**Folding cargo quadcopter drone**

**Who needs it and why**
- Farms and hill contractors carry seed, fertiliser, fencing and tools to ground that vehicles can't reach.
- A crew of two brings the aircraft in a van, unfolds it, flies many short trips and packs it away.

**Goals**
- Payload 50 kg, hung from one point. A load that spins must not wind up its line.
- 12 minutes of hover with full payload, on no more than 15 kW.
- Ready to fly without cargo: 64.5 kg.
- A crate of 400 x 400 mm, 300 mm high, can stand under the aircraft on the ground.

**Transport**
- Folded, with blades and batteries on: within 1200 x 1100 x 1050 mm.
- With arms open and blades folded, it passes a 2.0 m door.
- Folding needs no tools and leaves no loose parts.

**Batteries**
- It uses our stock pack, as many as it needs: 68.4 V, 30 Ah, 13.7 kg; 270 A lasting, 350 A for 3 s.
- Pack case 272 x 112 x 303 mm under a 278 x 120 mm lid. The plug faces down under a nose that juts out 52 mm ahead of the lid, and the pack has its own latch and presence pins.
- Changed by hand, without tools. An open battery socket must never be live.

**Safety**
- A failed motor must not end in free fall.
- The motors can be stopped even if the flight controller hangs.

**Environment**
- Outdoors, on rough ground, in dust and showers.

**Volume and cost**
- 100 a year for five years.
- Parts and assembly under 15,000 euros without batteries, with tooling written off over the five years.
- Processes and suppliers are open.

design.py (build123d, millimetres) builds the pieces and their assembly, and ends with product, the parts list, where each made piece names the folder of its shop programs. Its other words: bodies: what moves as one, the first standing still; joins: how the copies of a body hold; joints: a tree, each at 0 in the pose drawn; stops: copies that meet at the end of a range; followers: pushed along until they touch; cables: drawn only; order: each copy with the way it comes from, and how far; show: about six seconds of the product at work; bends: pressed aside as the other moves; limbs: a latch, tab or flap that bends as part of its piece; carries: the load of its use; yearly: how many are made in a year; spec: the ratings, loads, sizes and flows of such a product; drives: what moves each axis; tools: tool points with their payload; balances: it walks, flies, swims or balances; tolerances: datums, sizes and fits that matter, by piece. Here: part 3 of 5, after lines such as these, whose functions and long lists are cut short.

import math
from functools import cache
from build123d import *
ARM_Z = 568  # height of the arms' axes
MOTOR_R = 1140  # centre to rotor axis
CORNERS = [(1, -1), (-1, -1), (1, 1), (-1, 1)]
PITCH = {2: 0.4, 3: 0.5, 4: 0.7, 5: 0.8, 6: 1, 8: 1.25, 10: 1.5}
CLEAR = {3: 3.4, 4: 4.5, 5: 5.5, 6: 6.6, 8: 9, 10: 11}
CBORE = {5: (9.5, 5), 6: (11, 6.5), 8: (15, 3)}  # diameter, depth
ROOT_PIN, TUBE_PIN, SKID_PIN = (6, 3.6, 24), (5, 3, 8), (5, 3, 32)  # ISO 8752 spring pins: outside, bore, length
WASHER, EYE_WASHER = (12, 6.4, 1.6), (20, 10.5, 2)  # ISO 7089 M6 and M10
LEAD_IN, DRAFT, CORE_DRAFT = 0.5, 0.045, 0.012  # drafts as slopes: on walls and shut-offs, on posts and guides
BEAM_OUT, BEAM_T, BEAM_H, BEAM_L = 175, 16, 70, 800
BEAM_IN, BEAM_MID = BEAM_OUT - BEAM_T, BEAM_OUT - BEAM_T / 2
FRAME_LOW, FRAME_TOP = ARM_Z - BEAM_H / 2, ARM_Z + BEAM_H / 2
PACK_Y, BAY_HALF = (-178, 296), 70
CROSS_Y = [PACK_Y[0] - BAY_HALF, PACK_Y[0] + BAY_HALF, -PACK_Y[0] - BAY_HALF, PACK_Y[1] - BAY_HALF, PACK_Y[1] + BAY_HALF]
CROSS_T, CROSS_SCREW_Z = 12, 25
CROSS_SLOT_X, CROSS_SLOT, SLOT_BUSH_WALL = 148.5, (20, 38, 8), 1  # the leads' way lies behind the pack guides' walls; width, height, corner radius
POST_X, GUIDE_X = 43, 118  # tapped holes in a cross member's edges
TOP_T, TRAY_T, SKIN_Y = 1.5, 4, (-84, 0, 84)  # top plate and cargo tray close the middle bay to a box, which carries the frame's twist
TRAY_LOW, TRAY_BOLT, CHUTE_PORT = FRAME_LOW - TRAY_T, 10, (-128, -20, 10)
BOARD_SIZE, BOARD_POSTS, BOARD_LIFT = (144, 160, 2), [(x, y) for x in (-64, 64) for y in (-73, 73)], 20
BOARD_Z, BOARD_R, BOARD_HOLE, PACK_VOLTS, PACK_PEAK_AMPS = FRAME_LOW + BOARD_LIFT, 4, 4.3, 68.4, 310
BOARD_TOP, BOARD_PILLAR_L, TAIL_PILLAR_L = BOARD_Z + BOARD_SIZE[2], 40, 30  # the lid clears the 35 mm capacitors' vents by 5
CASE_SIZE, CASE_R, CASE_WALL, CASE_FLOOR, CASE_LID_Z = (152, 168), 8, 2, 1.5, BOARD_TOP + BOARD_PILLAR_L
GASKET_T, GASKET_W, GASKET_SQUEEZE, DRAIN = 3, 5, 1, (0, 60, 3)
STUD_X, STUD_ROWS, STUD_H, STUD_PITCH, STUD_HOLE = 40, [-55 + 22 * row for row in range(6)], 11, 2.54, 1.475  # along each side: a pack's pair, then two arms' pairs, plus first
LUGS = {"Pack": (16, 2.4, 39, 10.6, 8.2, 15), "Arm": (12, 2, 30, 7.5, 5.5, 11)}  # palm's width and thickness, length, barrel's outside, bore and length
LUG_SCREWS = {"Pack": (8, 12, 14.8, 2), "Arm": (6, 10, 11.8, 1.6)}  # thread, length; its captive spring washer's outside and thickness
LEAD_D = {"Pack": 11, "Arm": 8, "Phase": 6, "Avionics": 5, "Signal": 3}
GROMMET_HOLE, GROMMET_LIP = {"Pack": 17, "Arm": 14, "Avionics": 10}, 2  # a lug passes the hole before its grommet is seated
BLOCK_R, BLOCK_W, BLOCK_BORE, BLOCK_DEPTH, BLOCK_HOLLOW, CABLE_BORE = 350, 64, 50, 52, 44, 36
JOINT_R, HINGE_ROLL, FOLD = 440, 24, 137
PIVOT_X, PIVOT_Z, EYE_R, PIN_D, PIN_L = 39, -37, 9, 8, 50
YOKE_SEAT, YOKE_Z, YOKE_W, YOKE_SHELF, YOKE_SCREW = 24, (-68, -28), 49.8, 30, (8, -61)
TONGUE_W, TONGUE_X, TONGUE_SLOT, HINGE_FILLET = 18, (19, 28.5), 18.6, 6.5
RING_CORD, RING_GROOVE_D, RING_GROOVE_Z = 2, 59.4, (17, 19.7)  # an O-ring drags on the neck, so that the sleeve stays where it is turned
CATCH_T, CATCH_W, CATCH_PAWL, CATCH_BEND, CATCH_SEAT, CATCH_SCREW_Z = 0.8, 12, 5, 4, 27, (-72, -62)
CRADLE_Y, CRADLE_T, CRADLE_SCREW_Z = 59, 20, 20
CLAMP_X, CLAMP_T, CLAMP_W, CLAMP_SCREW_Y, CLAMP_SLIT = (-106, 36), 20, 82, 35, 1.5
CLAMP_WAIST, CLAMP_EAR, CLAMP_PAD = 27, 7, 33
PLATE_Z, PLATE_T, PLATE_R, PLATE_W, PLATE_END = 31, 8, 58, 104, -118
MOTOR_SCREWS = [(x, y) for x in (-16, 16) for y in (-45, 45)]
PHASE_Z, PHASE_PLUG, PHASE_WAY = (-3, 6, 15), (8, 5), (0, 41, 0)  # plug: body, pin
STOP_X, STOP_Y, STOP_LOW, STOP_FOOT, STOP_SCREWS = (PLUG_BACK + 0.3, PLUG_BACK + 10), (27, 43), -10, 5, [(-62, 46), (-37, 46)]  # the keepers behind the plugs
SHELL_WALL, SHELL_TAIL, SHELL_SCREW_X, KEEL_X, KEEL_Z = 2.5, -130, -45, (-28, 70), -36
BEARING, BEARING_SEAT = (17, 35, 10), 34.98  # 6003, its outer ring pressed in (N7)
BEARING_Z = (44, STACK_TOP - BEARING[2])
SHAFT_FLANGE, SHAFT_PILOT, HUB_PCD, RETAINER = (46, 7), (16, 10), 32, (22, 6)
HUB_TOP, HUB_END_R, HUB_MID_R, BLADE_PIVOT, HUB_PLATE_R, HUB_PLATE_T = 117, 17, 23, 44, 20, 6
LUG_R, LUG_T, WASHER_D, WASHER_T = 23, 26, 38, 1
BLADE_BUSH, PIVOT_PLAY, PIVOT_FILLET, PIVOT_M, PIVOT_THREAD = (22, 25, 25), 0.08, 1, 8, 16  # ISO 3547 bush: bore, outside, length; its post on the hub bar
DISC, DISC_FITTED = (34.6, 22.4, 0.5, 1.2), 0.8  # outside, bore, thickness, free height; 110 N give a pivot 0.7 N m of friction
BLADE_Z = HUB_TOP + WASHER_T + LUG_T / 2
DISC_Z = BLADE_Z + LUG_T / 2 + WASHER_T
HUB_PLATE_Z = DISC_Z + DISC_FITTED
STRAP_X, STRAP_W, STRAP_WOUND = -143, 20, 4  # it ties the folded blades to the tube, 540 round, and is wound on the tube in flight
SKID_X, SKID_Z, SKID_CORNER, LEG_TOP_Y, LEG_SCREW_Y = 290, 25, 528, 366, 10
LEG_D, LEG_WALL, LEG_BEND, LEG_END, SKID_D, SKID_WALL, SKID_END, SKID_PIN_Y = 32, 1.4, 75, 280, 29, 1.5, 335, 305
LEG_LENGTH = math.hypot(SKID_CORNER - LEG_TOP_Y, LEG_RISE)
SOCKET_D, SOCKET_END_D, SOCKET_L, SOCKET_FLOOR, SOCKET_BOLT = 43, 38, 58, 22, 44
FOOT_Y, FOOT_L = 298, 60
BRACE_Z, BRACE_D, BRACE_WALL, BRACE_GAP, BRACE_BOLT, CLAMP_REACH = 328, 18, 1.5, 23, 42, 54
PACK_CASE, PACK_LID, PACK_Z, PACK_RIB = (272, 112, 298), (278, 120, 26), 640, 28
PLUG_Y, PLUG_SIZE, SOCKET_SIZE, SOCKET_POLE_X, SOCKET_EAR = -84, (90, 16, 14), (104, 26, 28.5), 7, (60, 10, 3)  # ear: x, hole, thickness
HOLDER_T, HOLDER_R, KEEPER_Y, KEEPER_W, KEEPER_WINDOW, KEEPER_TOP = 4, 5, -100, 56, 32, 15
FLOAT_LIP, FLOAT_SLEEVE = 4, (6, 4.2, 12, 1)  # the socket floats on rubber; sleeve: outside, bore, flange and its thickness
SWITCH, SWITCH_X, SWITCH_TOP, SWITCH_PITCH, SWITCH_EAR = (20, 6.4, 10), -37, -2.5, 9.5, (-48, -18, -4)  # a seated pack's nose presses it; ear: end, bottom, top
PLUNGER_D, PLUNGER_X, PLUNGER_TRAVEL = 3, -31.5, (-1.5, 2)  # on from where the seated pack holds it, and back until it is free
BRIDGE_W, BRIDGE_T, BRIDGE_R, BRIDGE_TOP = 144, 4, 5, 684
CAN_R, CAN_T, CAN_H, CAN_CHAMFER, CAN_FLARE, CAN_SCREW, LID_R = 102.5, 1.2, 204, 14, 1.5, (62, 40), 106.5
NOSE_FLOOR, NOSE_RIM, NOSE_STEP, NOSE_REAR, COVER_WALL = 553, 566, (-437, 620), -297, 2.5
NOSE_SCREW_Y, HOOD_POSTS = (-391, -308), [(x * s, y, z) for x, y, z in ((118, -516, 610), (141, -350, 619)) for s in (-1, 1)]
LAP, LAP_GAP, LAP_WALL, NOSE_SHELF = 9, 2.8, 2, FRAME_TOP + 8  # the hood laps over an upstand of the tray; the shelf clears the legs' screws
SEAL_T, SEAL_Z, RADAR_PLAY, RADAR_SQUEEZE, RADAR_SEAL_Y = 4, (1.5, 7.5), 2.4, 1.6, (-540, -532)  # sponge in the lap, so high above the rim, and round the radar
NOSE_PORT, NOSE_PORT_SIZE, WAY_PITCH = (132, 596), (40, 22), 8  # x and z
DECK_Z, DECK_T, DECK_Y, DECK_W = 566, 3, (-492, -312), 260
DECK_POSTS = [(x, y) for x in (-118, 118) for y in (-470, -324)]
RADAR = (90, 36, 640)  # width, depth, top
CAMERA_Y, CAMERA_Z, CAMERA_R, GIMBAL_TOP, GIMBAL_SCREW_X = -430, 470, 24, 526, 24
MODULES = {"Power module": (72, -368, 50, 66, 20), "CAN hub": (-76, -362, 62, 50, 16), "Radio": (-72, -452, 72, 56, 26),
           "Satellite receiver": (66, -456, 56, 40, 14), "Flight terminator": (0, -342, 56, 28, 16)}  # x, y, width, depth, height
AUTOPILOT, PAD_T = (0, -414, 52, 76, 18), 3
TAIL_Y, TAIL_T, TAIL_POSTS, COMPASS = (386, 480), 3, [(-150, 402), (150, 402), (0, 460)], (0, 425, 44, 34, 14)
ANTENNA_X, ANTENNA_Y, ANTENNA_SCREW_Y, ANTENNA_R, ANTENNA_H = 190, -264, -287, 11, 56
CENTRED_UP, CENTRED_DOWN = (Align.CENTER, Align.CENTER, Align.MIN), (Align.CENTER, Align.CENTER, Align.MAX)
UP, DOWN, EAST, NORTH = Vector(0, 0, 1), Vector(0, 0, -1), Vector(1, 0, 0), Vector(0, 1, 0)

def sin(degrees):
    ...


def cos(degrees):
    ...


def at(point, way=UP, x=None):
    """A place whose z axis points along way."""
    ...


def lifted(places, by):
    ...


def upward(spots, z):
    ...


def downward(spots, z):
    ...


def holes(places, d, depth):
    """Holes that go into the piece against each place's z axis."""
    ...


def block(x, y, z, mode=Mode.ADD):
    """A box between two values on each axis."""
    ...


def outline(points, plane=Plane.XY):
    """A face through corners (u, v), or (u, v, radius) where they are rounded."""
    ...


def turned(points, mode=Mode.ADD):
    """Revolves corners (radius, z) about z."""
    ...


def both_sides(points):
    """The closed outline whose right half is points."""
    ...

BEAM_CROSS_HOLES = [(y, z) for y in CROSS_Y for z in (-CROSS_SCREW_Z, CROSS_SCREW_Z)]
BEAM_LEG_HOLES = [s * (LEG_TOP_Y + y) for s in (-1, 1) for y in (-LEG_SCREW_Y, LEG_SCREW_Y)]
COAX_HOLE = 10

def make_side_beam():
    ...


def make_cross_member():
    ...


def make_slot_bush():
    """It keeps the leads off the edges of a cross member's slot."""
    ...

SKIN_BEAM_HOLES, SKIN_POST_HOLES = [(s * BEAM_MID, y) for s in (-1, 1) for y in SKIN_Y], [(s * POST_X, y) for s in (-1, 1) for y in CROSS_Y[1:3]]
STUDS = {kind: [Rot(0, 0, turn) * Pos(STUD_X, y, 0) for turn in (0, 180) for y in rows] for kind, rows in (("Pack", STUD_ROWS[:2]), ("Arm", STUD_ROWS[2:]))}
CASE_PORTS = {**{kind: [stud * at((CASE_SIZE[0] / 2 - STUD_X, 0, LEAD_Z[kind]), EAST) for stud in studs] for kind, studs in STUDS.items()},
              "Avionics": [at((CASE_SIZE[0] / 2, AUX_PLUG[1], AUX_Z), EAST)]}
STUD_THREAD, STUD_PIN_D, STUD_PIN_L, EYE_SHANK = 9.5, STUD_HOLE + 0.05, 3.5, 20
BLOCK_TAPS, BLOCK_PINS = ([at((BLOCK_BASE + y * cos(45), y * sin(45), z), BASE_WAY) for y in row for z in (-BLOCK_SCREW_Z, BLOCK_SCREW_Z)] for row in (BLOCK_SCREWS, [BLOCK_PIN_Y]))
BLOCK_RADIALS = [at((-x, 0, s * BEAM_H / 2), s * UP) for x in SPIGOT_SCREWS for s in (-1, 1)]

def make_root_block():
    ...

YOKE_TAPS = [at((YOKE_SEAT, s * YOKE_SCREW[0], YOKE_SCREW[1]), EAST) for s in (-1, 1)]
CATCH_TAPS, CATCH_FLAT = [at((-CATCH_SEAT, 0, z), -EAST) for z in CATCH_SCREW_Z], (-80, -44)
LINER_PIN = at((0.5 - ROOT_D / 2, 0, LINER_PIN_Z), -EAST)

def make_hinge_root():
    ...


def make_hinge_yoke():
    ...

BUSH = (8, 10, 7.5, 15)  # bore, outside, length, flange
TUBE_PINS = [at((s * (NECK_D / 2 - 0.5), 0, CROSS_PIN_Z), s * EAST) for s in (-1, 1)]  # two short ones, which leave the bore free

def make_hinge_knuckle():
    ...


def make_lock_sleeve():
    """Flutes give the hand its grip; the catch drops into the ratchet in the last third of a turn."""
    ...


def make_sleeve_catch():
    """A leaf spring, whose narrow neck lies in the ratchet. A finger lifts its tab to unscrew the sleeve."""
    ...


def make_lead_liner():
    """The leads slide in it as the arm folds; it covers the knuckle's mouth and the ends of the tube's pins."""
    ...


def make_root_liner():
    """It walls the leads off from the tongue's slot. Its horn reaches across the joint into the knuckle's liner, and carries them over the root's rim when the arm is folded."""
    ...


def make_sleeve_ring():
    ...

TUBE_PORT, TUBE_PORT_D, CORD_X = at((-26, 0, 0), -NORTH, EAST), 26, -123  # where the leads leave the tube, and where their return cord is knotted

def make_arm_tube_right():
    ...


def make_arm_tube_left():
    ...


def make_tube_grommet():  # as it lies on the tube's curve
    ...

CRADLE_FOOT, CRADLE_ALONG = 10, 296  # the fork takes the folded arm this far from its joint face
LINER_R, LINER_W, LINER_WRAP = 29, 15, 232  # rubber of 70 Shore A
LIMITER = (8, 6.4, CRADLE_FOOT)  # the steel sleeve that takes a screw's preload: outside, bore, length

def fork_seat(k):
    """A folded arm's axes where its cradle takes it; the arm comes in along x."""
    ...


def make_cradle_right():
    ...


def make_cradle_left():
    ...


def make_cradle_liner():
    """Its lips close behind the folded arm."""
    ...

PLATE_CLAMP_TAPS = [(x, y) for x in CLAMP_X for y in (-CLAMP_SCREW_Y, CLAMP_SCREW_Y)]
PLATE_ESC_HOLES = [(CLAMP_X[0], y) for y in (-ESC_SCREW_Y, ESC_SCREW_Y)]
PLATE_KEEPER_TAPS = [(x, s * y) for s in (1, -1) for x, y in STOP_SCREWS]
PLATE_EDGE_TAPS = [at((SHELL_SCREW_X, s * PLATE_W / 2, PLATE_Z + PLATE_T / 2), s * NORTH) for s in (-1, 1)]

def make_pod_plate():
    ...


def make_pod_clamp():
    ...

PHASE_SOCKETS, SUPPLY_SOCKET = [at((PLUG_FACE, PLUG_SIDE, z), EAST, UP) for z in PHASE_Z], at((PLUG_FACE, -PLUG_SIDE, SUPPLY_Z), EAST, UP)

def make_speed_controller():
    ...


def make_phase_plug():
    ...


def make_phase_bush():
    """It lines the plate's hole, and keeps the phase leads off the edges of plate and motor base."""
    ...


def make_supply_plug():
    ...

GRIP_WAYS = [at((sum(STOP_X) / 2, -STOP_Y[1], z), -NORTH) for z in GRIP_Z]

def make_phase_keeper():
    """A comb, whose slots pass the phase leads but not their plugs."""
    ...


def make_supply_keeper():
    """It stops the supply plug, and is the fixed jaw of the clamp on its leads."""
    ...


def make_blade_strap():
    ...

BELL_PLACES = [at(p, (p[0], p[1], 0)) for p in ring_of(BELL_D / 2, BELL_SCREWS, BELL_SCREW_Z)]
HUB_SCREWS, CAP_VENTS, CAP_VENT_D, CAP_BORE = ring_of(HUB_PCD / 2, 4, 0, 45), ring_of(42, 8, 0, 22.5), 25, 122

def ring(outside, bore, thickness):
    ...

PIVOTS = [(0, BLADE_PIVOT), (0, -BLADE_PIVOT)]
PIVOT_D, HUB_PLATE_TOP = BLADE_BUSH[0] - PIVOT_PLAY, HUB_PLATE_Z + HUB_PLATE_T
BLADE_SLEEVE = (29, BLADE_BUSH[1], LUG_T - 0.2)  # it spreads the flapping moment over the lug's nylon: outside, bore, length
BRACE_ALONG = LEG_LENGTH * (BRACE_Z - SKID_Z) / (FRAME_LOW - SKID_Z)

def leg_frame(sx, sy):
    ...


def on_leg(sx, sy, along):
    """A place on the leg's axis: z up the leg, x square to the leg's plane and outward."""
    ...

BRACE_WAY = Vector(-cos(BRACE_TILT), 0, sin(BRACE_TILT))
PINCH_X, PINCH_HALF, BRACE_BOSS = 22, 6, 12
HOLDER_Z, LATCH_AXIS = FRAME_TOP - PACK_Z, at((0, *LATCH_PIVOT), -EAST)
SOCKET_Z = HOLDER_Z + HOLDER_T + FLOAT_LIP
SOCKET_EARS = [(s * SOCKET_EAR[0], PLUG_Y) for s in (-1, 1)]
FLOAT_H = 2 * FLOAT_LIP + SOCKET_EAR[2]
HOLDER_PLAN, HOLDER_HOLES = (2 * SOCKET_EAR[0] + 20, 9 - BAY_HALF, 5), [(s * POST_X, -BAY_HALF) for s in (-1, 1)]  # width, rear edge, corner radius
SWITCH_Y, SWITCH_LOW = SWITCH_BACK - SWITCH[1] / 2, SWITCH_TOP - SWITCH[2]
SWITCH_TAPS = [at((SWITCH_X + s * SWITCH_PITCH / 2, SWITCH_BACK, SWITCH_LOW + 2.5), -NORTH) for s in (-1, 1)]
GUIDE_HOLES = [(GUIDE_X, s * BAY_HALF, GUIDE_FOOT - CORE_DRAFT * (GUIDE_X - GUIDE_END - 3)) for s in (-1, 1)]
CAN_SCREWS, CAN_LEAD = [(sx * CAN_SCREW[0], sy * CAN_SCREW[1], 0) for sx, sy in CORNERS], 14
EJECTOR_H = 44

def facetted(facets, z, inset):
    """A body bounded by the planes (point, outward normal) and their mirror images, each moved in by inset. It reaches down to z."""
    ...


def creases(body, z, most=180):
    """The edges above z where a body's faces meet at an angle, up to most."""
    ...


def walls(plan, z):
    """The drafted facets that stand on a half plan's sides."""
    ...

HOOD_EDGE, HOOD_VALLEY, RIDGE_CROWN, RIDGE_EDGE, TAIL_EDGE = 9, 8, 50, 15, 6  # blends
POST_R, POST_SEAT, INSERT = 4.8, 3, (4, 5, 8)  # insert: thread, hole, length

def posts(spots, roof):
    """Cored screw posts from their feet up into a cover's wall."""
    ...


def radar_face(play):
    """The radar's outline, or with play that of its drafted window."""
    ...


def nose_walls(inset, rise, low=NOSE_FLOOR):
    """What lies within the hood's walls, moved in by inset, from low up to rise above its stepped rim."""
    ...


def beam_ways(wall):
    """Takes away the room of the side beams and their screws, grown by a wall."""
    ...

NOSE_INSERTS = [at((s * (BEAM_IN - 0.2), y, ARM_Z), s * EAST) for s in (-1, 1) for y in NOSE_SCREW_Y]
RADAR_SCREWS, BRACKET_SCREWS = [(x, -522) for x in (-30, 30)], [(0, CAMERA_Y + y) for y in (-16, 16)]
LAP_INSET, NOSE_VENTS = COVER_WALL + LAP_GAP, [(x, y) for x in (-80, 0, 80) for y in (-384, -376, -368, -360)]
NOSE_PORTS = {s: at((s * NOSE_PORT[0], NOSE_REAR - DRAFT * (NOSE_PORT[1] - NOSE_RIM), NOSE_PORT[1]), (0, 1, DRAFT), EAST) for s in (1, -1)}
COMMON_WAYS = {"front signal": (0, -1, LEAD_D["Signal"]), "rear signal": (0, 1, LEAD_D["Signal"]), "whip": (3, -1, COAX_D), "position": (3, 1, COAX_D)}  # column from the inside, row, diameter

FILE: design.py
NOSE_WAYS = {1: {**COMMON_WAYS, "supply": (1.5, -1, LEAD_D["Avionics"])},
             -1: {**COMMON_WAYS, **{name: (1 + i // 2, (-1, 1)[i % 2], LEAD_D["Signal"]) for i, name in enumerate(("front pack", "trigger", "rear pack", "compass"))}}}


def way_spot(side, name):
    """Where a lead passes its grommet, in the port's axes, whose y points down."""
    column, row, _ = NOSE_WAYS[side][name]
    return side * WAY_PITCH * (column - 1.5), -row * WAY_PITCH / 2


@cache
def make_nose_grommet(side):  # the wall lies under z = 0
    """It is slit to each hole, so that the leads are laid in with their plugs on."""
    with BuildPart() as grommet:
        for grow, top, thick in ((2, GROMMET_LIP, GROMMET_LIP), (0, 0, COVER_WALL), (2, -COVER_WALL, GROMMET_LIP)):
            with BuildSketch(Plane.XY.offset(top)):
                SlotOverall(*[size + 2 * grow for size in NOSE_PORT_SIZE])
            extrude(amount=-thick)
        for name, (_, _, d) in NOSE_WAYS[side].items():
            holes(upward([way_spot(side, name)], GROMMET_LIP), d, COVER_WALL + 2 * GROMMET_LIP)
    return grommet.part


@cache
def make_hood_seal():  # as it lies on the upstand, before the hood squeezes it
    with BuildPart() as seal:
        add(nose_walls(LAP_INSET - SEAL_T, SEAL_Z[1]))
        add([nose_walls(0, SEAL_Z[0]), nose_walls(LAP_INSET, LAP)], mode=Mode.SUBTRACT)
        extrude(radar_face(RADAR_PLAY + RADAR_SQUEEZE), 12, both=True, mode=Mode.SUBTRACT)
    return seal.part


@cache
def make_radar_seal():  # before the hood and the tray squeeze it
    with BuildPart() as seal:
        extrude(Pos(0, 542 + RADAR_SEAL_Y[0], 0) * radar_face(RADAR_PLAY + RADAR_SQUEEZE), RADAR_SEAL_Y[1] - RADAR_SEAL_Y[0], dir=NORTH)
        extrude(radar_face(0), RADAR[1], dir=NORTH, mode=Mode.SUBTRACT)
    return seal.part


@cache
def make_nose_tray():
    """Its walls are flush with the hood's, and step in to an upstand that the hood laps over. Shelves close it above the beams."""
    floor, seam_gap = NOSE_FLOOR + COVER_WALL, 0.3
    with BuildPart() as room:
        add([nose_walls(COVER_WALL, -seam_gap - COVER_WALL, floor), nose_walls(LAP_INSET + LAP_WALL, 2 * LAP, floor)])
        beam_ways(COVER_WALL)
    with BuildPart() as tray:
        add([nose_walls(0, -seam_gap), nose_walls(LAP_INSET, LAP)])
        beam_ways(0)
        add(room.part, mode=Mode.SUBTRACT)
        for x, y, top in HOOD_POSTS:  # wells for the hood's screws
            with Locations((x, y, floor)):
                Cylinder(7, top - floor, align=CENTRED_UP)
            holes(downward([(x, y)], NOSE_FLOOR), 10, top - POST_SEAT - NOSE_FLOOR)
        holes(HOOD_POSTS, CLEAR[5], POST_SEAT)  # wide, for the hood's shrinkage
        extrude(radar_face(RADAR_PLAY), 12, both=True, mode=Mode.SUBTRACT)
        with Locations(*[(x, y, floor) for x, y in DECK_POSTS]):
            Cylinder(5.5, DECK_Z - floor, align=CENTRED_UP)
        for s in (-1, 1):
            block((s * 40, s * 42.5), (-496, NOSE_REAR - 2), (floor, floor + 7))  # floor ribs
        holes([(x, y, DECK_Z) for x, y in DECK_POSTS], INSERT[1], INSERT[2] + 2)
        holes([(x, y, floor) for x, y in RADAR_SCREWS + BRACKET_SCREWS], CLEAR[4], COVER_WALL)
        holes([(0, CAMERA_Y, floor)], 12, COVER_WALL)
        with Locations(*NOSE_INSERTS):
            Cylinder(5.5, INSERT[2] + 3.5, align=CENTRED_DOWN)
        holes(NOSE_INSERTS, INSERT[1], INSERT[2] + 2)
        with BuildSketch(*[Plane(port) for port in NOSE_PORTS.values()]):
            SlotOverall(*NOSE_PORT_SIZE)
        extrude(amount=5, both=True, mode=Mode.SUBTRACT)  # cable ports
        with BuildSketch(Plane.XY.offset(NOSE_FLOOR)):
            with Locations(*NOSE_VENTS):
                SlotOverall(40, 2.5)
        extrude(amount=COVER_WALL, mode=Mode.SUBTRACT)  # under the deck, the bay breathes and drains downward
    return tray.part


def module_screws(x, y, w, d, _):
    return [(x - w / 2 + 7, y - d / 2 + 7), (x + w / 2 - 7, y + d / 2 - 7)]


SOCKET_PITCH = 10
DECK_HOLES, DECK_PORT = [p for size in MODULES.values() for p in module_screws(*size)], (0, -474, 24)


@cache
def make_deck():
    with BuildPart() as deck:
        with BuildSketch():
            with Locations((0, sum(DECK_Y) / 2)):
                RectangleRounded(DECK_W, DECK_Y[1] - DECK_Y[0], 12)
        extrude(amount=DECK_T)
        holes([(x, y, DECK_T) for x, y in DECK_POSTS], CLEAR[4], DECK_T)
        holes([(x, y, DECK_T) for x, y in DECK_HOLES], CLEAR[3], DECK_T)
        holes([(*DECK_PORT[:2], DECK_T)], DECK_PORT[2], DECK_T)
    return deck.part


def cased(size, screwed=True, fan=False, sockets=3):
    """A bought module standing on z = 0, with a row of sockets in its front and back."""
    _, _, w, d, h = size
    with BuildPart() as unit:
        with BuildSketch():
            RectangleRounded(w, d, 4)
        extrude(amount=h)
        chamfer(unit.faces().sort_by(Axis.Z)[-1].edges(), 1)
        with Locations((0, 0, h / 2 + 1)):
            with GridLocations(SOCKET_PITCH, d, sockets, 2):
                Box(SOCKET_PITCH - 3, 4, 6, mode=Mode.SUBTRACT)
        if fan:
            holes([(0, 0, h)], 38, 6)
            with Locations((0, 0, h - 6)):
                Cylinder(8, 5, align=CENTRED_UP)
                with PolarLocations(12, 7):
                    Box(11, 1.2, 4, align=CENTRED_UP)
        if screwed:
            holes([at((x, y, 0), DOWN) for x, y in module_screws(0, 0, w, d, h)], 3, 6)
    return unit.part


@cache
def make_power_module():
    return cased(MODULES["Power module"])


@cache
def make_can_hub():
    return cased(MODULES["CAN hub"])


@cache
def make_radio():
    return cased(MODULES["Radio"], fan=True)


@cache
def make_satellite_receiver():
    return cased(MODULES["Satellite receiver"])


@cache
def make_flight_terminator():
    return cased(MODULES["Flight terminator"], sockets=5)


@cache
def make_flight_controller():
    return cased(AUTOPILOT, screwed=False, sockets=5)


@cache
def make_compass():
    return cased(COMPASS)


@cache
def make_damping_pad():
    with BuildPart() as pad:
        with BuildSketch():
            RectangleRounded(*AUTOPILOT[2:4], 4)
        extrude(amount=PAD_T)
    return pad.part


@cache
def make_radar():
    with BuildPart() as radar:
        extrude(radar_face(0), RADAR[1], dir=NORTH)
        chamfer(radar.faces().sort_by(Axis.Y)[0].edges(), 1)
        holes([at((x, y, NOSE_FLOOR + COVER_WALL), DOWN) for x, y in RADAR_SCREWS], 4, 10)
    return radar.part


GIMBAL_SCREWS = [(x, CAMERA_Y) for x in (-GIMBAL_SCREW_X, GIMBAL_SCREW_X)]


@cache
def make_camera_bracket():
    with BuildPart() as bracket:
        with BuildSketch(Plane.XY.offset(GIMBAL_TOP)):
            with Locations((0, CAMERA_Y)):
                RectangleRounded(2 * GIMBAL_SCREW_X + 12, 44, 14)
                RectangleRounded(2 * GIMBAL_SCREW_X - 12, 20, 8, mode=Mode.SUBTRACT)
        extrude(amount=NOSE_FLOOR - GIMBAL_TOP)
        holes([(x, y, NOSE_FLOOR) for x, y in BRACKET_SCREWS], INSERT[1], INSERT[2] + 2)
        holes([at((x, y, GIMBAL_TOP), DOWN) for x, y in GIMBAL_SCREWS], INSERT[1], INSERT[2] + 2)
    return bracket.part


# Gimbal and camera: origin on the tilt axis.
CAMERA_HALF, GIMBAL_PLATE = 20, 3


@cache
def make_camera_gimbal():
    top = GIMBAL_TOP - CAMERA_Z
    with BuildPart() as gimbal:
        with BuildSketch(Plane.XY.offset(top)):
            RectangleRounded(2 * GIMBAL_SCREW_X + 14, 44, 8)
        extrude(amount=-GIMBAL_PLATE)
        with Locations((0, 0, top)):
            Cylinder(13, top - CAMERA_R - 3, align=CENTRED_DOWN)
        for s in (-1, 1):
            extrude(outline([(0, CAMERA_R + 3), (s * 12, CAMERA_R + 3), (s * (CAMERA_HALF + 0.5), 15), (s * (CAMERA_HALF + 0.5), 0), (s * 26, 0), (s * 26, 17), (s * 14, CAMERA_R + 9), (0, CAMERA_R + 9)], Plane.XZ), 7, both=True)
            with Locations(at((s * (CAMERA_HALF + 0.5), 0, 0), s * EAST)):
                Cylinder(12, 9, align=CENTRED_UP)
                Cylinder(3.05, 6, align=CENTRED_UP, mode=Mode.SUBTRACT)
        holes([(x, 0, top) for x, _ in GIMBAL_SCREWS], CLEAR[4], GIMBAL_PLATE)
    return gimbal.part


@cache
def make_camera():
    with BuildPart() as camera:
        Sphere(CAMERA_R, rotation=(0, 90, 0))
        Box(2 * CAMERA_HALF, 3 * CAMERA_R, 3 * CAMERA_R, mode=Mode.INTERSECT)
        Cylinder(3, 2 * CAMERA_HALF + 12, rotation=(0, 90, 0))
        with Locations(at((0, 0, 0), -NORTH)):
            Cylinder(12, CAMERA_R + 1, align=CENTRED_UP)
        holes([at((0, -CAMERA_R - 1, 0), -NORTH)], 17, 2)  # the lens
    return camera.part


TAIL_Z = FRAME_TOP + TAIL_T
TAIL_PLAN = [(184, TAIL_Y[0]), (184, 412), (120, TAIL_Y[1])]
TAIL_FACETS = [*walls([(0, TAIL_Y[0]), *TAIL_PLAN, (0, TAIL_Y[1])], TAIL_Z), ((0, TAIL_Y[0], 658), (0, 0.25, 1))]
TAIL_RIDGE = [((0, TAIL_Y[0] + 4, TAIL_Z), (0, -1, DRAFT)), ((0, TAIL_Y[1] - 4, TAIL_Z), (0, 1, DRAFT)), ((0, TAIL_Y[0], 680), (0, 0.3, 1)), ((104, 0, 680), (1, 0, 0.1))]
TAIL_HOLES = [(s * POST_X, CROSS_Y[-1]) for s in (-1, 1)]
TAIL_OUTLINE = both_sides([(100, CROSS_Y[-1] - CROSS_T / 2, 4), (100, TAIL_Y[0] - 2, 4), (TAIL_PLAN[0][0], TAIL_Y[0] - 2, 6), *[(x, y, 6) for x, y in TAIL_PLAN[1:]]])
TAIL_PORT, TAIL_FEET = (-84, 425, 12), [(x, y, TAIL_Z + TAIL_PILLAR_L) for x, y in TAIL_POSTS]


@cache
def make_tail_plate():
    with BuildPart() as plate:
        extrude(outline(TAIL_OUTLINE), TAIL_T, dir=UP)
        for spots, d in ((TAIL_HOLES, CLEAR[6]), (TAIL_POSTS, CLEAR[4]), (module_screws(*COMPASS), CLEAR[3]), ([TAIL_PORT[:2]], TAIL_PORT[2])):
            holes([(x, y, TAIL_T) for x, y in spots], d, TAIL_T)
    return plate.part


@cache
def tail_body(z=TAIL_Z, inset=0):
    with BuildPart() as body:
        for facets in (TAIL_FACETS, TAIL_RIDGE):
            with BuildPart() as lobe:
                add(facetted(facets, z, inset))
                fillet(creases(lobe, z), TAIL_EDGE - inset)
    return body.part


@cache
def make_tail_cover():
    with BuildPart() as cover:
        add(tail_body())
        add(tail_body(FRAME_TOP, COVER_WALL), mode=Mode.SUBTRACT)
        add(posts(TAIL_FEET[:2], facetted(TAIL_FACETS, TAIL_Z, 1)))
        add(posts(TAIL_FEET[2:], facetted(TAIL_RIDGE, TAIL_Z, 1)))
    return cover.part


# Antenna holder: origin on the antennas' axis, the beam toward -x.
HOLDER_BACK, HOLDER_FLANGE, HOLDER_SCREW = BEAM_OUT - ANTENNA_X, 6, ANTENNA_SCREW_Y - ANTENNA_Y
ANTENNA_M, ANTENNA_STUD = 8, 10


@cache
def make_antenna_holder():
    with BuildPart() as holder:
        extrude(outline([(HOLDER_BACK, HOLDER_SCREW - 7), (HOLDER_BACK + HOLDER_FLANGE, HOLDER_SCREW - 7), (HOLDER_BACK + HOLDER_FLANGE, -ANTENNA_R, 6.5),
                         (ANTENNA_R, -ANTENNA_R, 9), (ANTENNA_R, ANTENNA_R, 9), (HOLDER_BACK, ANTENNA_R)]), ANTENNA_H / 2, both=True)
        Hole((ANTENNA_M - PITCH[ANTENNA_M]) / 2)
        holes([at((0, 0, s * ANTENNA_H / 2), s * UP) for s in (-1, 1)], ANTENNA_M, ANTENNA_STUD + 2)
        holes([at((HOLDER_BACK, 0, 0), -EAST)], COAX_HOLE, -HOLDER_BACK)
        holes([at((HOLDER_BACK, HOLDER_SCREW, z), -EAST) for z in (-CRADLE_SCREW_Z, CRADLE_SCREW_Z)], CLEAR[4], HOLDER_FLANGE)
    return holder.part


@cache
def make_position_antenna():
    with BuildPart() as antenna:
        turned([(0, -ANTENNA_STUD), (4, -ANTENNA_STUD), (4, 0), (ANTENNA_R, 0), (ANTENNA_R, 25), (ANTENNA_R - 1, 27), (ANTENNA_R - 1, 87, 5), (0, 87)])
    return antenna.part


@cache
def make_whip_antenna():
    with BuildPart() as antenna:
        turned([(0, -ANTENNA_STUD), (4, -ANTENNA_STUD), (4, 0), (7, 0), (7, 69), (4.5, 79), (3.5, 145, 2), (0, 145)])
    return antenna.part


# ---- Standard parts
CAP, BUTTON = "ISO4762", "ISO7380"
SOCKET_KEY = {2: 1.5, 3: 2.5, 4: 3, 5: 4, 6: 5}
CAP_HEAD, BUTTON_HEAD = {2: 3.8, 3: 5.5, 4: 7, 5: 8.5, 6: 10}, {3: (5.7, 1.65), 4: (7.6, 2.2), 5: (9.5, 2.75), 6: (10.5, 3.3), 8: (14, 4.4)}

LOCK_NUT = {4: (7, 3.2, 5), 5: (8, 4.7, 6.2), 6: (10, 5.2, 7), 10: (16, 8.4, 11.4)}  # across flats, hexagon's height, height
SHOULDER = {8: (6, 11, 4.58, 2.6, 13, 5.5, 4)}  # ISO 7379: thread, its length, neck, its length, head, its height, key


def hexagon_socket(z, key, depth):
    with BuildSketch(Plane.XY.offset(z)) as hexagon:
        RegularPolygon(key / 2, 6, major_radius=False)
    extrude(hexagon.sketch, -depth, mode=Mode.SUBTRACT)


@cache
def make_cap_screw(m, length):
    with BuildPart() as screw:
        turned([(0, -length), (0.38 * m, -length), (m / 2, 0.12 * m - length), (m / 2, 0), (CAP_HEAD[m] / 2, 0), (CAP_HEAD[m] / 2, 0.9 * m), (0.45 * CAP_HEAD[m], m), (0, m)])
        hexagon_socket(m, SOCKET_KEY[m], 0.55 * m)
    return screw.part


@cache
def make_button_screw(m, length):
    d, h = BUTTON_HEAD[m]
    with BuildPart() as screw:
        turned([(0, -length), (0.38 * m, -length), (m / 2, 0.12 * m - length), (m / 2, 0), (d / 2, 0), (d / 2, 0.15 * h), (0.43 * d, 0.5 * h), (0.24 * d, h), (0, h)])
        hexagon_socket(h, 0.63 * m, 0.6 * h)
    return screw.part


def make_screw(standard, m, length):
    return make_cap_screw(m, length) if standard == CAP else make_button_screw(m, length)


@cache
def make_tapping_screw(d, length):
    with BuildPart() as screw:
        turned([(0, -length), (0.1 * d, -length), (d / 2, 0.8 * d - length), (d / 2, 0), (0.95 * d, 0), (0.95 * d, 0.48 * d), (0.62 * d, 0.83 * d), (0, 0.83 * d)])
        for turn in (0, 90):
            with Locations(Location((0, 0, 0.83 * d), (0, 0, turn))):
                Box(d, 0.2 * d, 0.5 * d, align=CENTRED_DOWN, mode=Mode.SUBTRACT)
    return screw.part


@cache
def make_lug_screw(kind):
    m, length, outside, thick = LUG_SCREWS[kind]
    with BuildPart() as screw:
        Cylinder(outside / 2, thick, align=CENTRED_UP)
        with Locations((0, 0, thick)):
            add(make_button_screw(m, length))
    return screw.part


@cache
def make_shoulder_screw(d, length):
    m, thread, neck, neck_l, head, head_h, key = SHOULDER[d]
    with BuildPart() as screw:
        turned([(0, -thread), (m / 2 - 0.6, -thread), (m / 2, 0.6 - thread), (m / 2, -neck_l), (neck / 2, -neck_l), (neck / 2, 0), (d / 2 - 0.015, 0), (d / 2 - 0.015, length),
                (head / 2, length), (head / 2, length + head_h - 0.6), (head / 2 - 0.6, length + head_h), (0, length + head_h)])
        hexagon_socket(length + head_h, key, 0.6 * head_h)
    return screw.part


@cache
def make_lock_nut(m):
    flats, hexagon, height = LOCK_NUT[m]
    with BuildPart() as nut:
        with BuildSketch():
            RegularPolygon(flats / 2, 6, major_radius=False)
        extrude(amount=hexagon)
        Cylinder(0.47 * flats, height, align=CENTRED_UP)
        Hole(m / 2)
    return nut.part


@cache
def make_ring(outside, bore, length):
    """Bearing rings, plain bushes, washers, spring pins and sleeves."""
    return ring(outside, bore, length)


@cache
def make_insert():
    with BuildPart() as insert:
        Cylinder(INSERT[1] / 2, INSERT[2], align=CENTRED_DOWN)
        Hole(INSERT[0] / 2)
    return insert.part


@cache
def make_hinge_bush():
    bore, outside, length, flange = BUSH
    with BuildPart() as bush:
        turned([(bore / 2, 1 - length), (outside / 2, 1 - length), (outside / 2, 0), (flange / 2, 0), (flange / 2, 1), (bore / 2, 1)])
    return bush.part


STANDOFF_M, STANDOFF_L, STANDOFF_AF, STANDOFF_DEPTH = 4, BOARD_LIFT, 7, 10  # thread, length, across flats, thread depth from each end
PILLAR_STUD = 8  # length of its stud, and depth of its thread


def hexagon_bar(length):
    Cylinder(0.59 * STANDOFF_AF, length, align=CENTRED_UP)
    chamfer(edges().filter_by(GeomType.CIRCLE), 0.08 * STANDOFF_AF)  # turned ends, which cut the hexagon's corners
    with BuildSketch() as hexagon:
        RegularPolygon(STANDOFF_AF / 2, 6, major_radius=False, rotation=30)
    extrude(hexagon.sketch, length, mode=Mode.INTERSECT)


@cache
def make_standoff():
    with BuildPart() as standoff:
        hexagon_bar(STANDOFF_L)
        Hole(STANDOFF_M / 2)
    return standoff.part


@cache
def make_pillar(length):
    r, runout = STANDOFF_M / 2, 1.5 * PITCH[STANDOFF_M]
    with BuildPart() as pillar:
        hexagon_bar(length)
        holes([(0, 0, length)], STANDOFF_M, PILLAR_STUD)
        turned([(0, 0), (r - 0.45, 0), (r - 0.45, -runout), (r, -runout), (r, 0.4 - PILLAR_STUD), (r - 0.4, -PILLAR_STUD), (0, -PILLAR_STUD)])
    return pillar.part


@cache
def make_grommet(hole, bore, panel, lip=GROMMET_LIP):  # the panel lies under z = 0
    groove, inner, flange = hole / 2, bore / 2, hole / 2 + 1.5
    with BuildPart() as grommet:
        turned([(inner, lip, 0.4), (flange, lip, 0.8), (flange, 0), (groove, 0), (groove, -panel), (flange, -panel), (flange, -panel - lip, 0.8), (inner, -panel - lip, 0.4)])
    return grommet.part


EYE_BUSH, EYE_HEAD = (16, 12), (19, 4)  # diameter, height; the same
RELEASE_BOLT_Z, RELEASE_GAP, RELEASE_CHEEK, RELEASE_W = 38, 10, 13.5, 16  # the shackle's bolt; its cheeks' inner and outer faces from the middle, and their width
RELEASE_CASE, RELEASE_RING = (51, 95), (25, 8.5, 109)  # ring: inside, thickness, centre


@cache
def make_eye_bolt():
    r, top = TRAY_BOLT / 2, EYE_BUSH[1] + EYE_HEAD[1]
    with BuildPart() as bolt:
        turned([(0, -EYE_SHANK), (r - 0.9, -EYE_SHANK), (r, 0.9 - EYE_SHANK), (r, 0), (EYE_BUSH[0] / 2, 0), (EYE_BUSH[0] / 2, EYE_BUSH[1]), (EYE_HEAD[0] / 2, EYE_BUSH[1]), (EYE_HEAD[0] / 2, top), (0, top)])
        hexagon_socket(top, 6, 5)
    return bolt.part


@cache
def make_cargo_eye():
    """A shackle. Until the release hook is in it, a key reaches the eye bolt between its cheeks."""
    top = EYE_BUSH[1] + 3
    with BuildPart() as eye:
        turned([(0, 0.3), (14, 0.3, 1), (14, top, 1), (0, top)])
        for s in (-1, 1):
            block((-RELEASE_W / 2, RELEASE_W / 2), (s * RELEASE_GAP, s * RELEASE_CHEEK), (4, RELEASE_CASE[0]))
        holes([(0, 0, top)], EYE_BUSH[0] + 0.1, top)
        holes([(0, 0, top)], EYE_HEAD[0] + 0.4, top - EYE_BUSH[1])
        holes([at((0, RELEASE_CHEEK, RELEASE_BOLT_Z), NORTH)], CLEAR[6], 2 * RELEASE_CHEEK)
    return eye.part


@cache
def make_release_hook():
    """Its tongue is bolted between the shackle's cheeks, which stand on its case. It is drawn shut; its motor, battery and receiver are in the case."""
    inside, thick, centre = RELEASE_RING
    with BuildPart() as hook:
        block((-RELEASE_W / 2, RELEASE_W / 2), (0.05 - RELEASE_GAP, RELEASE_GAP - 0.05), (RELEASE_BOLT_Z - 7, RELEASE_CASE[0]))
        block((-22, 22), (-14, 14), RELEASE_CASE)
        with Locations(Location((0, 0, centre), (90, 0, 0))):
            Torus((inside + thick) / 2, thick / 2)
        holes([at((0, RELEASE_GAP, RELEASE_BOLT_Z), NORTH)], CLEAR[6], 2 * RELEASE_GAP)
    return hook.part


# ---- Where the copies stand
def outward(sx, sy):
    return Vector(sx, sy, 0).normalized()


def to_pivot(sx, sy):
    """From the arm's axis to its pivot: toward the flank, and up on front arms, down on rear ones."""
    return outward(sx, -sy) * cos(HINGE_ROLL) - UP * sy * sin(HINGE_ROLL)


def on_axis(sx, sy, radius):
    return outward(sx, sy) * radius + UP * ARM_Z


def each(frames, *places):
    return [frame * place for frame in frames for place in places]


SIDES = (1, -1)
BEAMS = [at((s * BEAM_IN, 0, ARM_Z), s * EAST, NORTH) for s in SIDES]
BLOCKS = [at(on_axis(sx, sy, BLOCK_R), UP * sx * sy, outward(sx, sy)) for sx, sy in CORNERS]
HINGES = [at(on_axis(*c, JOINT_R), outward(*c), to_pivot(*c)) for c in CORNERS]
PODS = [at(on_axis(*c, MOTOR_R), UP, outward(*c)) for c in CORNERS]
CW, CCW = (0, 3), (1, 2)  # corners by the way their rotors turn, seen from above
LEGS = [leg_frame(*c) for c in CORNERS]
LEG_TOPS = [on_leg(*c, LEG_LENGTH) for c in CORNERS]
BAYS = [Pos(0, y, FRAME_TOP) for y in PACK_Y]
PACKS = [Pos(0, y, PACK_Z) for y in PACK_Y]
GUIDES = each(BAYS, Rot(0, 0, 0), Rot(0, 0, 180))
CRADLES = [at((sx * BEAM_OUT, -sy * CRADLE_Y, ARM_Z), NORTH * sx * sy, sx * EAST) for sx, sy in CORNERS]
ANTENNAS = [at((s * ANTENNA_X, ANTENNA_Y, ARM_Z), s * UP, s * EAST) for s in SIDES]
BLADE_PLACES = [Location((x, y, BLADE_Z), (0, 0, math.copysign(90, y))) for x, y in PIVOTS]
CLAMPS = [at((x, 0, 0), EAST, NORTH) for x in CLAMP_X]
PIN = at((PIVOT_X, 0, PIVOT_Z), NORTH)
CAN = Pos(0, 0, BRIDGE_TOP)
CRADLE_FEET = each(CRADLES, *[at((0, y, 0), EAST) for y in (-CRADLE_SCREW_Z, CRADLE_SCREW_Z)])
HOME = [Location()]


def brace_clamp_place(sx, sy):
    plane = Plane(on_leg(sx, sy, BRACE_ALONG))
    return at(plane.origin, plane.z_dir, sx * EAST - plane.z_dir * (sx * plane.z_dir.X))


BRACE_CLAMPS = [brace_clamp_place(*c) for c in CORNERS]
BRACES = [at((0, Plane(BRACE_CLAMPS[k]).origin.Y, BRACE_Z), Plane(BRACE_CLAMPS[k]).y_dir, EAST) for k in (0, 2)]
NOSE_TOP, STUD_TOP, SKIN_TOP = NOSE_FLOOR + COVER_WALL, BOARD_TOP + STUD_H, FRAME_TOP + TOP_T

PLACES = {
    "Side beam": BEAMS,
    "Cross member": [at((0, y, ARM_Z), -NORTH, EAST) for y in CROSS_Y],
    "Slot bush": [at((s * CROSS_SLOT_X, y, ARM_Z), -NORTH, EAST) for y in CROSS_Y for s in SIDES],
    "Frame screw": each(BEAMS, *upward(BEAM_CROSS_HOLES, BEAM_T - CBORE[6][1])),
    "Root pin": lifted(each(BLOCKS, *BLOCK_PINS), -ROOT_PIN[2] / 2),
    "Root block": BLOCKS,
    "Root screw": lifted(each(BLOCKS, *BLOCK_TAPS), BEAM_T - CBORE[6][1]),
    "Hinge root": HINGES,
    "Root liner": HINGES,
    "Liner pin": lifted(each(HINGES, LINER_PIN), -TUBE_PIN[2]),
    "Spigot screw": each(BLOCKS, *BLOCK_RADIALS),
    "Hinge yoke": HINGES,
    "Yoke screw": lifted(each(HINGES, *YOKE_TAPS), YOKE_SHELF - YOKE_SEAT),
    "Hinge knuckle": HINGES,
    "Hinge bush": each(HINGES, *[at((PIVOT_X, s * TONGUE_W / 2, PIVOT_Z), s * NORTH) for s in SIDES]),
    "Hinge pin": lifted(each(HINGES, PIN), YOKE_W / 2 - PIN_L),
    "Hinge washer": each(HINGES, at((PIVOT_X, YOKE_W / 2 - PIN_L, PIVOT_Z), -NORTH)),
    "Hinge nut": each(HINGES, at((PIVOT_X, YOKE_W / 2 - PIN_L - WASHER[2], PIVOT_Z), -NORTH)),
    "Arm tube right": PODS[::2],
    "Arm tube left": PODS[1::2],
    "Lead liner": HINGES,
    "Tube pin": lifted(each(HINGES, *TUBE_PINS), -TUBE_PIN[2]),
    "Tube grommet": each(PODS, TUBE_PORT),
    "Blade strap": each(PODS, at((STRAP_X, 0, 0), EAST)),
    "Lock sleeve": HINGES,
    "Sleeve ring": lifted(HINGES, sum(RING_GROOVE_Z) / 2),
    "Sleeve catch": HINGES,
    "Catch screw": lifted(each(HINGES, *CATCH_TAPS), CATCH_T),
    "Cradle right": CRADLES[::2],
    "Cradle left": CRADLES[1::2],
    "Cradle liner": [fork_seat(k) * Pos(0, 0, -LINER_W / 2) for k in range(4)],
    "Cradle sleeve": CRADLE_FEET,
    "Cradle washer": lifted(CRADLE_FEET, CRADLE_FOOT),
    "Cradle screw": lifted(CRADLE_FEET, CRADLE_FOOT + WASHER[2]),
    "Pod clamp": each(PODS, *CLAMPS),
    "Pod plate": PODS,
    "Phase bush": each(PODS, *upward([PHASE_WAY], PLATE_Z)),
    "Clamp screw": each(PODS, *downward(PLATE_CLAMP_TAPS, -CLAMP_EAR)),
    "Anti-twist screw": each(PODS, at((CLAMP_X[0], 0, -CLAMP_PAD), DOWN)),
    "Speed controller": PODS,
    "Controller screw": each(PODS, *downward(PLATE_ESC_HOLES, PLATE_Z)),
    "Phase plug": each(PODS, *PHASE_SOCKETS),
    "Supply plug": each(PODS, SUPPLY_SOCKET),
    "Phase keeper": PODS,
    "Supply keeper": PODS,
    "Keeper screw": each(PODS, *downward(PLATE_KEEPER_TAPS, PLATE_Z - STOP_FOOT)),
    "Lead clamp": PODS,
    "Lead clamp screw": each(PODS, *GRIP_WAYS),
    "Pod shell left": PODS,
    "Pod shell right": PODS,
    "Keel screw": each(PODS, at((CLAMP_X[1], 0, KEEL_Z), DOWN)),
    "Shell screw": lifted(each(PODS, *PLATE_EDGE_TAPS), 0.2 + SHELL_WALL),
    "Motor base": PODS,
    "Motor screw": each(PODS, *downward(MOTOR_SCREWS, PLATE_Z)),
    "Stator core": PODS,
    "Stator winding": PODS,
    "Bearing outer ring": each(PODS, *[Pos(0, 0, z) for z in BEARING_Z]),
    "Bearing inner ring": each(PODS, *[Pos(0, 0, z) for z in BEARING_Z]),
    "Bearing spacer": lifted(PODS, BEARING_Z[0] + BEARING[2]),
    "Motor shaft": PODS,
    "Retainer": lifted(PODS, BEARING_Z[0] - RETAINER[1]),
    "Retainer screw, thread lock": each(PODS, at((0, 0, BEARING_Z[0] - RETAINER[1]), DOWN)),
    "Magnet ring": PODS,
    "Bell cap": PODS,
    "Bell screw": each(PODS, *BELL_PLACES),
    "Hub bar": PODS,
    "Hub screw": each(PODS, *upward(HUB_SCREWS, HUB_TOP - CBORE[5][1])),
    "Propeller blade CW": each([PODS[k] for k in CW], *BLADE_PLACES),
    "Propeller blade CCW": each([PODS[k] for k in CCW], *BLADE_PLACES),
    "Blade sleeve": each(PODS, *upward(PIVOTS, BLADE_Z - BLADE_SLEEVE[2] / 2)),
    "Blade bush": each(PODS, *upward(PIVOTS, BLADE_Z - BLADE_BUSH[2] / 2)),
    "Blade washer": each(PODS, *upward(PIVOTS, HUB_TOP), *upward(PIVOTS, DISC_Z - WASHER_T)),
    "Hub plate": lifted(PODS, HUB_PLATE_Z),
    "Disc spring": each(PODS, *upward(PIVOTS, DISC_Z + DISC_FITTED / 2)),
    "Hub plate screw": each(PODS, *upward(PIVOTS, HUB_PLATE_TOP - CBORE[PIVOT_M][1])),
    "Leg": LEGS,
    "Skid tube": [LEGS[k] * Pos(-SKID_CORNER, 0, 0) for k in (0, 1)],
    "Skid pin": each(LEGS, Pos(SKID_PIN_Y - SKID_CORNER, 0, -LEG_D / 2)),
    "Foot": [at((sx * SKID_X, sy * FOOT_Y, SKID_Z), sy * NORTH) for sx, sy in CORNERS],
    "Leg socket A": [LEG_TOPS[k] for k in CCW],
    "Leg socket B": [LEG_TOPS[k] for k in CW],
    "Leg bolt": each(LEG_TOPS, at((SOCKET_END_D / 2, 0, -SOCKET_BOLT), EAST)),
    "Leg nut": each(LEG_TOPS, at((-SOCKET_END_D / 2, 0, -SOCKET_BOLT), -EAST)),
    "Leg screw": [Pos(s * BEAM_MID, y, FRAME_TOP) for s in SIDES for y in BEAM_LEG_HOLES],
    "Brace": BRACES,
    "Brace clamp": BRACE_CLAMPS,
    "Pinch screw": each(BRACE_CLAMPS, at((PINCH_X, PINCH_HALF, 0), NORTH)),
    "Pinch nut": each(BRACE_CLAMPS, at((PINCH_X, -PINCH_HALF, 0), -NORTH)),
    "Brace bolt": each(BRACE_CLAMPS, at(BRACE_WAY * BRACE_BOLT + NORTH * (BRACE_BOSS - 1), NORTH)),
    "Brace nut": each(BRACE_CLAMPS, at(BRACE_WAY * BRACE_BOLT - NORTH * (BRACE_BOSS - 1), -NORTH)),
    "Cargo tray": [Pos(0, 0, FRAME_LOW)],
    "Tray screw": downward(SKIN_BEAM_HOLES, TRAY_LOW),
    "Tray bolt": downward(SKIN_POST_HOLES, TRAY_LOW),
    "Eye bolt": downward([(0, 0)], TRAY_LOW),
    "Cargo eye": downward([(0, 0)], TRAY_LOW),
    "Release hook": downward([(0, 0)], TRAY_LOW),
    "Release bolt": each(downward([(0, 0)], TRAY_LOW), at((0, RELEASE_CHEEK, RELEASE_BOLT_Z), NORTH)),
    "Release nut": each(downward([(0, 0)], TRAY_LOW), at((0, -RELEASE_CHEEK, RELEASE_BOLT_Z), -NORTH)),
    "Eye washer": [Pos(0, 0, FRAME_LOW)],
    "Eye nut": [Pos(0, 0, FRAME_LOW + EYE_WASHER[2])],
    "Standoff": upward(BOARD_POSTS, FRAME_LOW),
    "Standoff screw": downward(BOARD_POSTS, TRAY_LOW),
    "Distribution board": [Pos(0, 0, BOARD_Z)],
    **{f"{kind} terminal": lifted(studs, BOARD_TOP) for kind, studs in STUDS.items()},
    **{f"{kind} lug": lifted(studs, STUD_TOP) for kind, studs in STUDS.items()},
    **{f"{kind} lug screw": lifted(studs, STUD_TOP + LUGS[kind][1]) for kind, studs in STUDS.items()},
    **{f"{kind} grommet": ports for kind, ports in CASE_PORTS.items()},
    "Board case": [Pos(0, 0, FRAME_LOW)],
    "Board pillar": upward(BOARD_POSTS, BOARD_TOP),
    "Board lid": [Pos(0, 0, CASE_LID_Z)],
    "Lid gasket": [Pos(0, 0, CASE_LID_Z - GASKET_T)],
    "Board screw": upward(BOARD_POSTS, CASE_LID_Z + CASE_WALL),
    "Top plate": [Pos(0, 0, FRAME_TOP)],
    "Top screw": upward(SKIN_BEAM_HOLES, SKIN_TOP),
    "Top grommet": upward([CHUTE_PORT], SKIN_TOP),
    "Pack guide": GUIDES,
    "Guide screw, thread lock": each(GUIDES, *[Pos(spot) for spot in GUIDE_HOLES]),
    "Socket holder": PACKS,
    "Bay switch": PACKS,
    "Switch plunger": each(PACKS, Pos(PLUNGER_X, SWITCH_Y, 0)),
    "Switch screw, thread lock": lifted(each(PACKS, *SWITCH_TAPS), SWITCH[1]),
    "Holder screw, thread lock": each(PACKS, *upward(HOLDER_HOLES, HOLDER_Z + HOLDER_T)),
    "Pack socket": PACKS,
    "Socket grommet": each(PACKS, *upward(SOCKET_EARS, SOCKET_Z + SOCKET_EAR[2])),
    "Socket sleeve": each(PACKS, *upward(SOCKET_EARS, HOLDER_Z + HOLDER_T)),
    "Socket screw": each(PACKS, *upward(SOCKET_EARS, HOLDER_Z + HOLDER_T + FLOAT_H + FLOAT_SLEEVE[3])),
    "Battery pack": PACKS,
    "Pack latch": PACKS,
    "Bridge": [CAN],
    "Bridge screw, thread lock": upward(SKIN_POST_HOLES, SKIN_TOP + BRIDGE_T),
    "Canister": [CAN],
    "Canister screw, thread lock": downward(CAN_SCREWS, BRIDGE_TOP - BRIDGE_T),
    "Parachute ejector": lifted([CAN], CAN_T),
    "Parachute canopy": lifted([CAN], CAN_T + EJECTOR_H),
    "Canister lid": lifted([CAN], CAN_H),
    "Nose tray": HOME,
    "Nose insert": NOSE_INSERTS,
    "Hood seal": HOME,
    "Nose grommet right": [NOSE_PORTS[1]],
    "Nose grommet left": [NOSE_PORTS[-1]],
    "Nose screw, thread lock": [at((s * BEAM_OUT, y, ARM_Z), s * EAST) for s in SIDES for y in NOSE_SCREW_Y],
    "Deck insert": upward(DECK_POSTS, DECK_Z),
    "Deck": [Pos(0, 0, DECK_Z)],
    "Deck screw": upward(DECK_POSTS, DECK_Z + DECK_T),
    **{name: upward([size], DECK_Z + DECK_T) for name, size in MODULES.items()},
    "Module screw": downward(DECK_HOLES, DECK_Z) + downward(module_screws(*COMPASS), FRAME_TOP),
    "Damping pad": upward([AUTOPILOT], DECK_Z + DECK_T),
    "Flight controller": upward([AUTOPILOT], DECK_Z + DECK_T + PAD_T),
    "Radar": HOME,
    "Radar seal": HOME,
    "Radar screw": downward(RADAR_SCREWS, NOSE_FLOOR),
    "Camera bracket": HOME,
    "Bracket insert": upward(BRACKET_SCREWS, NOSE_FLOOR) + downward(GIMBAL_SCREWS, GIMBAL_TOP),
    "Bracket screw": upward(BRACKET_SCREWS, NOSE_TOP) + downward(GIMBAL_SCREWS, GIMBAL_TOP - GIMBAL_PLATE),
    "Camera gimbal": [Pos(0, CAMERA_Y, CAMERA_Z)],
    "Camera": [Pos(0, CAMERA_Y, CAMERA_Z)],
    "Hood": HOME,
    "Cover insert": [at(foot, DOWN) for foot in HOOD_POSTS + TAIL_FEET],
    "Tail pillar": [at(foot, DOWN) for foot in TAIL_FEET],
    "Cover screw": lifted([at(foot, DOWN) for foot in HOOD_POSTS], POST_SEAT) + downward(TAIL_POSTS, FRAME_TOP),
    "Tail plate": [Pos(0, 0, FRAME_TOP)],
    "Tail screw, thread lock": upward(TAIL_HOLES, TAIL_Z),
    "Tail grommet": upward([TAIL_PORT], TAIL_Z),
    "Compass": upward([COMPASS], TAIL_Z),
    "Tail cover": HOME,
    "Antenna holder": ANTENNAS,
    "Antenna screw": each(ANTENNAS, *[at((HOLDER_BACK + HOLDER_FLANGE, HOLDER_SCREW, z), EAST) for z in (-CRADLE_SCREW_Z, CRADLE_SCREW_Z)]),
    "Position antenna": [Pos(s * ANTENNA_X, ANTENNA_Y, ARM_Z + ANTENNA_H / 2) for s in SIDES],
    "Whip antenna": downward([(s * ANTENNA_X, ANTENNA_Y) for s in SIDES], ARM_Z - ANTENNA_H / 2),
}

SCREWS = {  # standard, thread, length. All that go into tapped metal are set with thread lock; the others have lock nuts
    "Frame screw": (CAP, 6, 25), "Root screw": (CAP, 6, 25), "Spigot screw": (BUTTON, 6, 16), "Yoke screw": (CAP, 5, 12), "Cradle screw": (CAP, 6, 25),
    "Clamp screw": (CAP, 5, 45), "Anti-twist screw": (BUTTON, 5, 10), "Controller screw": (BUTTON, 4, 16), "Keel screw": (BUTTON, 5, 10), "Shell screw": (BUTTON, 4, 10),
    "Motor screw": (CAP, 5, 14), "Retainer screw, thread lock": (BUTTON, 6, 16), "Bell screw": (BUTTON, 3, 10), "Hub screw": (CAP, 5, 25), "Leg bolt": (CAP, 5, 45),
    "Hub plate screw": (BUTTON, PIVOT_M, 16), "Keeper screw": (BUTTON, 4, 12), "Release bolt": (CAP, 6, 35), "Switch screw, thread lock": (CAP, 2, 10),
    "Leg screw": (CAP, 6, 80), "Pinch screw": (BUTTON, 4, 20), "Brace bolt": (BUTTON, 4, 30), "Tray screw": (BUTTON, 5, 10), "Tray bolt": (BUTTON, 6, 12), "Standoff screw": (BUTTON, 4, 10),
    "Board screw": (BUTTON, 4, 8), "Top screw": (BUTTON, 5, 8), "Catch screw": (BUTTON, 4, 8),
    "Guide screw, thread lock": (BUTTON, 5, 10), "Holder screw, thread lock": (BUTTON, 6, 12), "Socket screw": (BUTTON, 4, 16),
    "Bridge screw, thread lock": (CAP, 6, 16), "Canister screw, thread lock": (BUTTON, 6, 16), "Nose screw, thread lock": (BUTTON, 4, 25), "Deck screw": (BUTTON, 4, 10),
    "Module screw": (BUTTON, 3, 8), "Radar screw": (BUTTON, 4, 10), "Bracket screw": (BUTTON, 4, 10), "Cover screw": (BUTTON, 4, 10),
    "Tail screw, thread lock": (BUTTON, 6, 12), "Antenna screw": (BUTTON, 4, 16),
}
GROMMETS = {  # hole, bore, panel, lip
    **{f"{kind} grommet": (hole, LEAD_D[kind], CASE_WALL, GROMMET_LIP) for kind, hole in GROMMET_HOLE.items()},
    "Top grommet": (CHUTE_PORT[2], 5, TOP_T, GROMMET_LIP), "Tail grommet": (TAIL_PORT[2], 5, TAIL_T, GROMMET_LIP),
    "Socket grommet": (SOCKET_EAR[1], FLOAT_SLEEVE[0], SOCKET_EAR[2], FLOAT_LIP),
}

if __name__ == "__main__":
    assembly = Compound(children=[
        *[place * make_side_beam() for place in PLACES["Side beam"]],  # Side beam
        *[place * make_cross_member() for place in PLACES["Cross member"]],  # Cross member
        *[place * make_slot_bush() for place in PLACES["Slot bush"]],  # Slot bush
        *[place * make_screw(*SCREWS["Frame screw"]) for place in PLACES["Frame screw"]],  # Frame screw
        *[place * make_ring(*ROOT_PIN) for place in PLACES["Root pin"]],  # Root pin
        *[place * make_root_block() for place in PLACES["Root block"]],  # Root block
        *[place * make_screw(*SCREWS["Root screw"]) for place in PLACES["Root screw"]],  # Root screw
        *[place * make_hinge_root() for place in PLACES["Hinge root"]],  # Hinge root
        *[place * make_root_liner() for place in PLACES["Root liner"]],  # Root liner
        *[place * make_ring(*TUBE_PIN) for place in PLACES["Liner pin"]],  # Liner pin
        *[place * make_screw(*SCREWS["Spigot screw"]) for place in PLACES["Spigot screw"]],  # Spigot screw
        *[place * make_hinge_yoke() for place in PLACES["Hinge yoke"]],  # Hinge yoke
        *[place * make_screw(*SCREWS["Yoke screw"]) for place in PLACES["Yoke screw"]],  # Yoke screw
        *[place * make_hinge_knuckle() for place in PLACES["Hinge knuckle"]],  # Hinge knuckle
        *[place * make_hinge_bush() for place in PLACES["Hinge bush"]],  # Hinge bush
        *[place * make_shoulder_screw(PIN_D, PIN_L) for place in PLACES["Hinge pin"]],  # Hinge pin
        *[place * make_ring(*WASHER) for place in PLACES["Hinge washer"]],  # Hinge washer
        *[place * make_lock_nut(6) for place in PLACES["Hinge nut"]],  # Hinge nut
        *[place * make_arm_tube_right() for place in PLACES["Arm tube right"]],  # Arm tube right
        *[place * make_arm_tube_left() for place in PLACES["Arm tube left"]],  # Arm tube left
        *[place * make_lead_liner() for place in PLACES["Lead liner"]],  # Lead liner
        *[place * make_ring(*TUBE_PIN) for place in PLACES["Tube pin"]],  # Tube pin
        *[place * make_tube_grommet() for place in PLACES["Tube grommet"]],  # Tube grommet
        *[place * make_blade_strap() for place in PLACES["Blade strap"]],  # Blade strap
        *[place * make_lock_sleeve() for place in PLACES["Lock sleeve"]],  # Lock sleeve
        *[place * make_sleeve_ring() for place in PLACES["Sleeve ring"]],  # Sleeve ring
        *[place * make_sleeve_catch() for place in PLACES["Sleeve catch"]],  # Sleeve catch
        *[place * make_screw(*SCREWS["Catch screw"]) for place in PLACES["Catch screw"]],  # Catch screw
        *[place * make_cradle_right() for place in PLACES["Cradle right"]],  # Cradle right
        *[place * make_cradle_left() for place in PLACES["Cradle left"]],  # Cradle left
        *[place * make_cradle_liner() for place in PLACES["Cradle liner"]],  # Cradle liner
        *[place * make_ring(*LIMITER) for place in PLACES["Cradle sleeve"]],  # Cradle sleeve
        *[place * make_ring(*WASHER) for place in PLACES["Cradle washer"]],  # Cradle washer
        *[place * make_screw(*SCREWS["Cradle screw"]) for place in PLACES["Cradle screw"]],  # Cradle screw
        *[place * make_pod_clamp() for place in PLACES["Pod clamp"]],  # Pod clamp
        *[place * make_pod_plate() for place in PLACES["Pod plate"]],  # Pod plate
        *[place * make_phase_bush() for place in PLACES["Phase bush"]],  # Phase bush
        *[place * make_screw(*SCREWS["Clamp screw"]) for place in PLACES["Clamp screw"]],  # Clamp screw
        *[place * make_screw(*SCREWS["Anti-twist screw"]) for place in PLACES["Anti-twist screw"]],  # Anti-twist screw

        *[place * make_speed_controller() for place in PLACES["Speed controller"]],  # Speed controller
        *[place * make_screw(*SCREWS["Controller screw"]) for place in PLACES["Controller screw"]],  # Controller screw
        *[place * make_phase_plug() for place in PLACES["Phase plug"]],  # Phase plug
        *[place * make_supply_plug() for place in PLACES["Supply plug"]],  # Supply plug
        *[place * make_phase_keeper() for place in PLACES["Phase keeper"]],  # Phase keeper
        *[place * make_supply_keeper() for place in PLACES["Supply keeper"]],  # Supply keeper
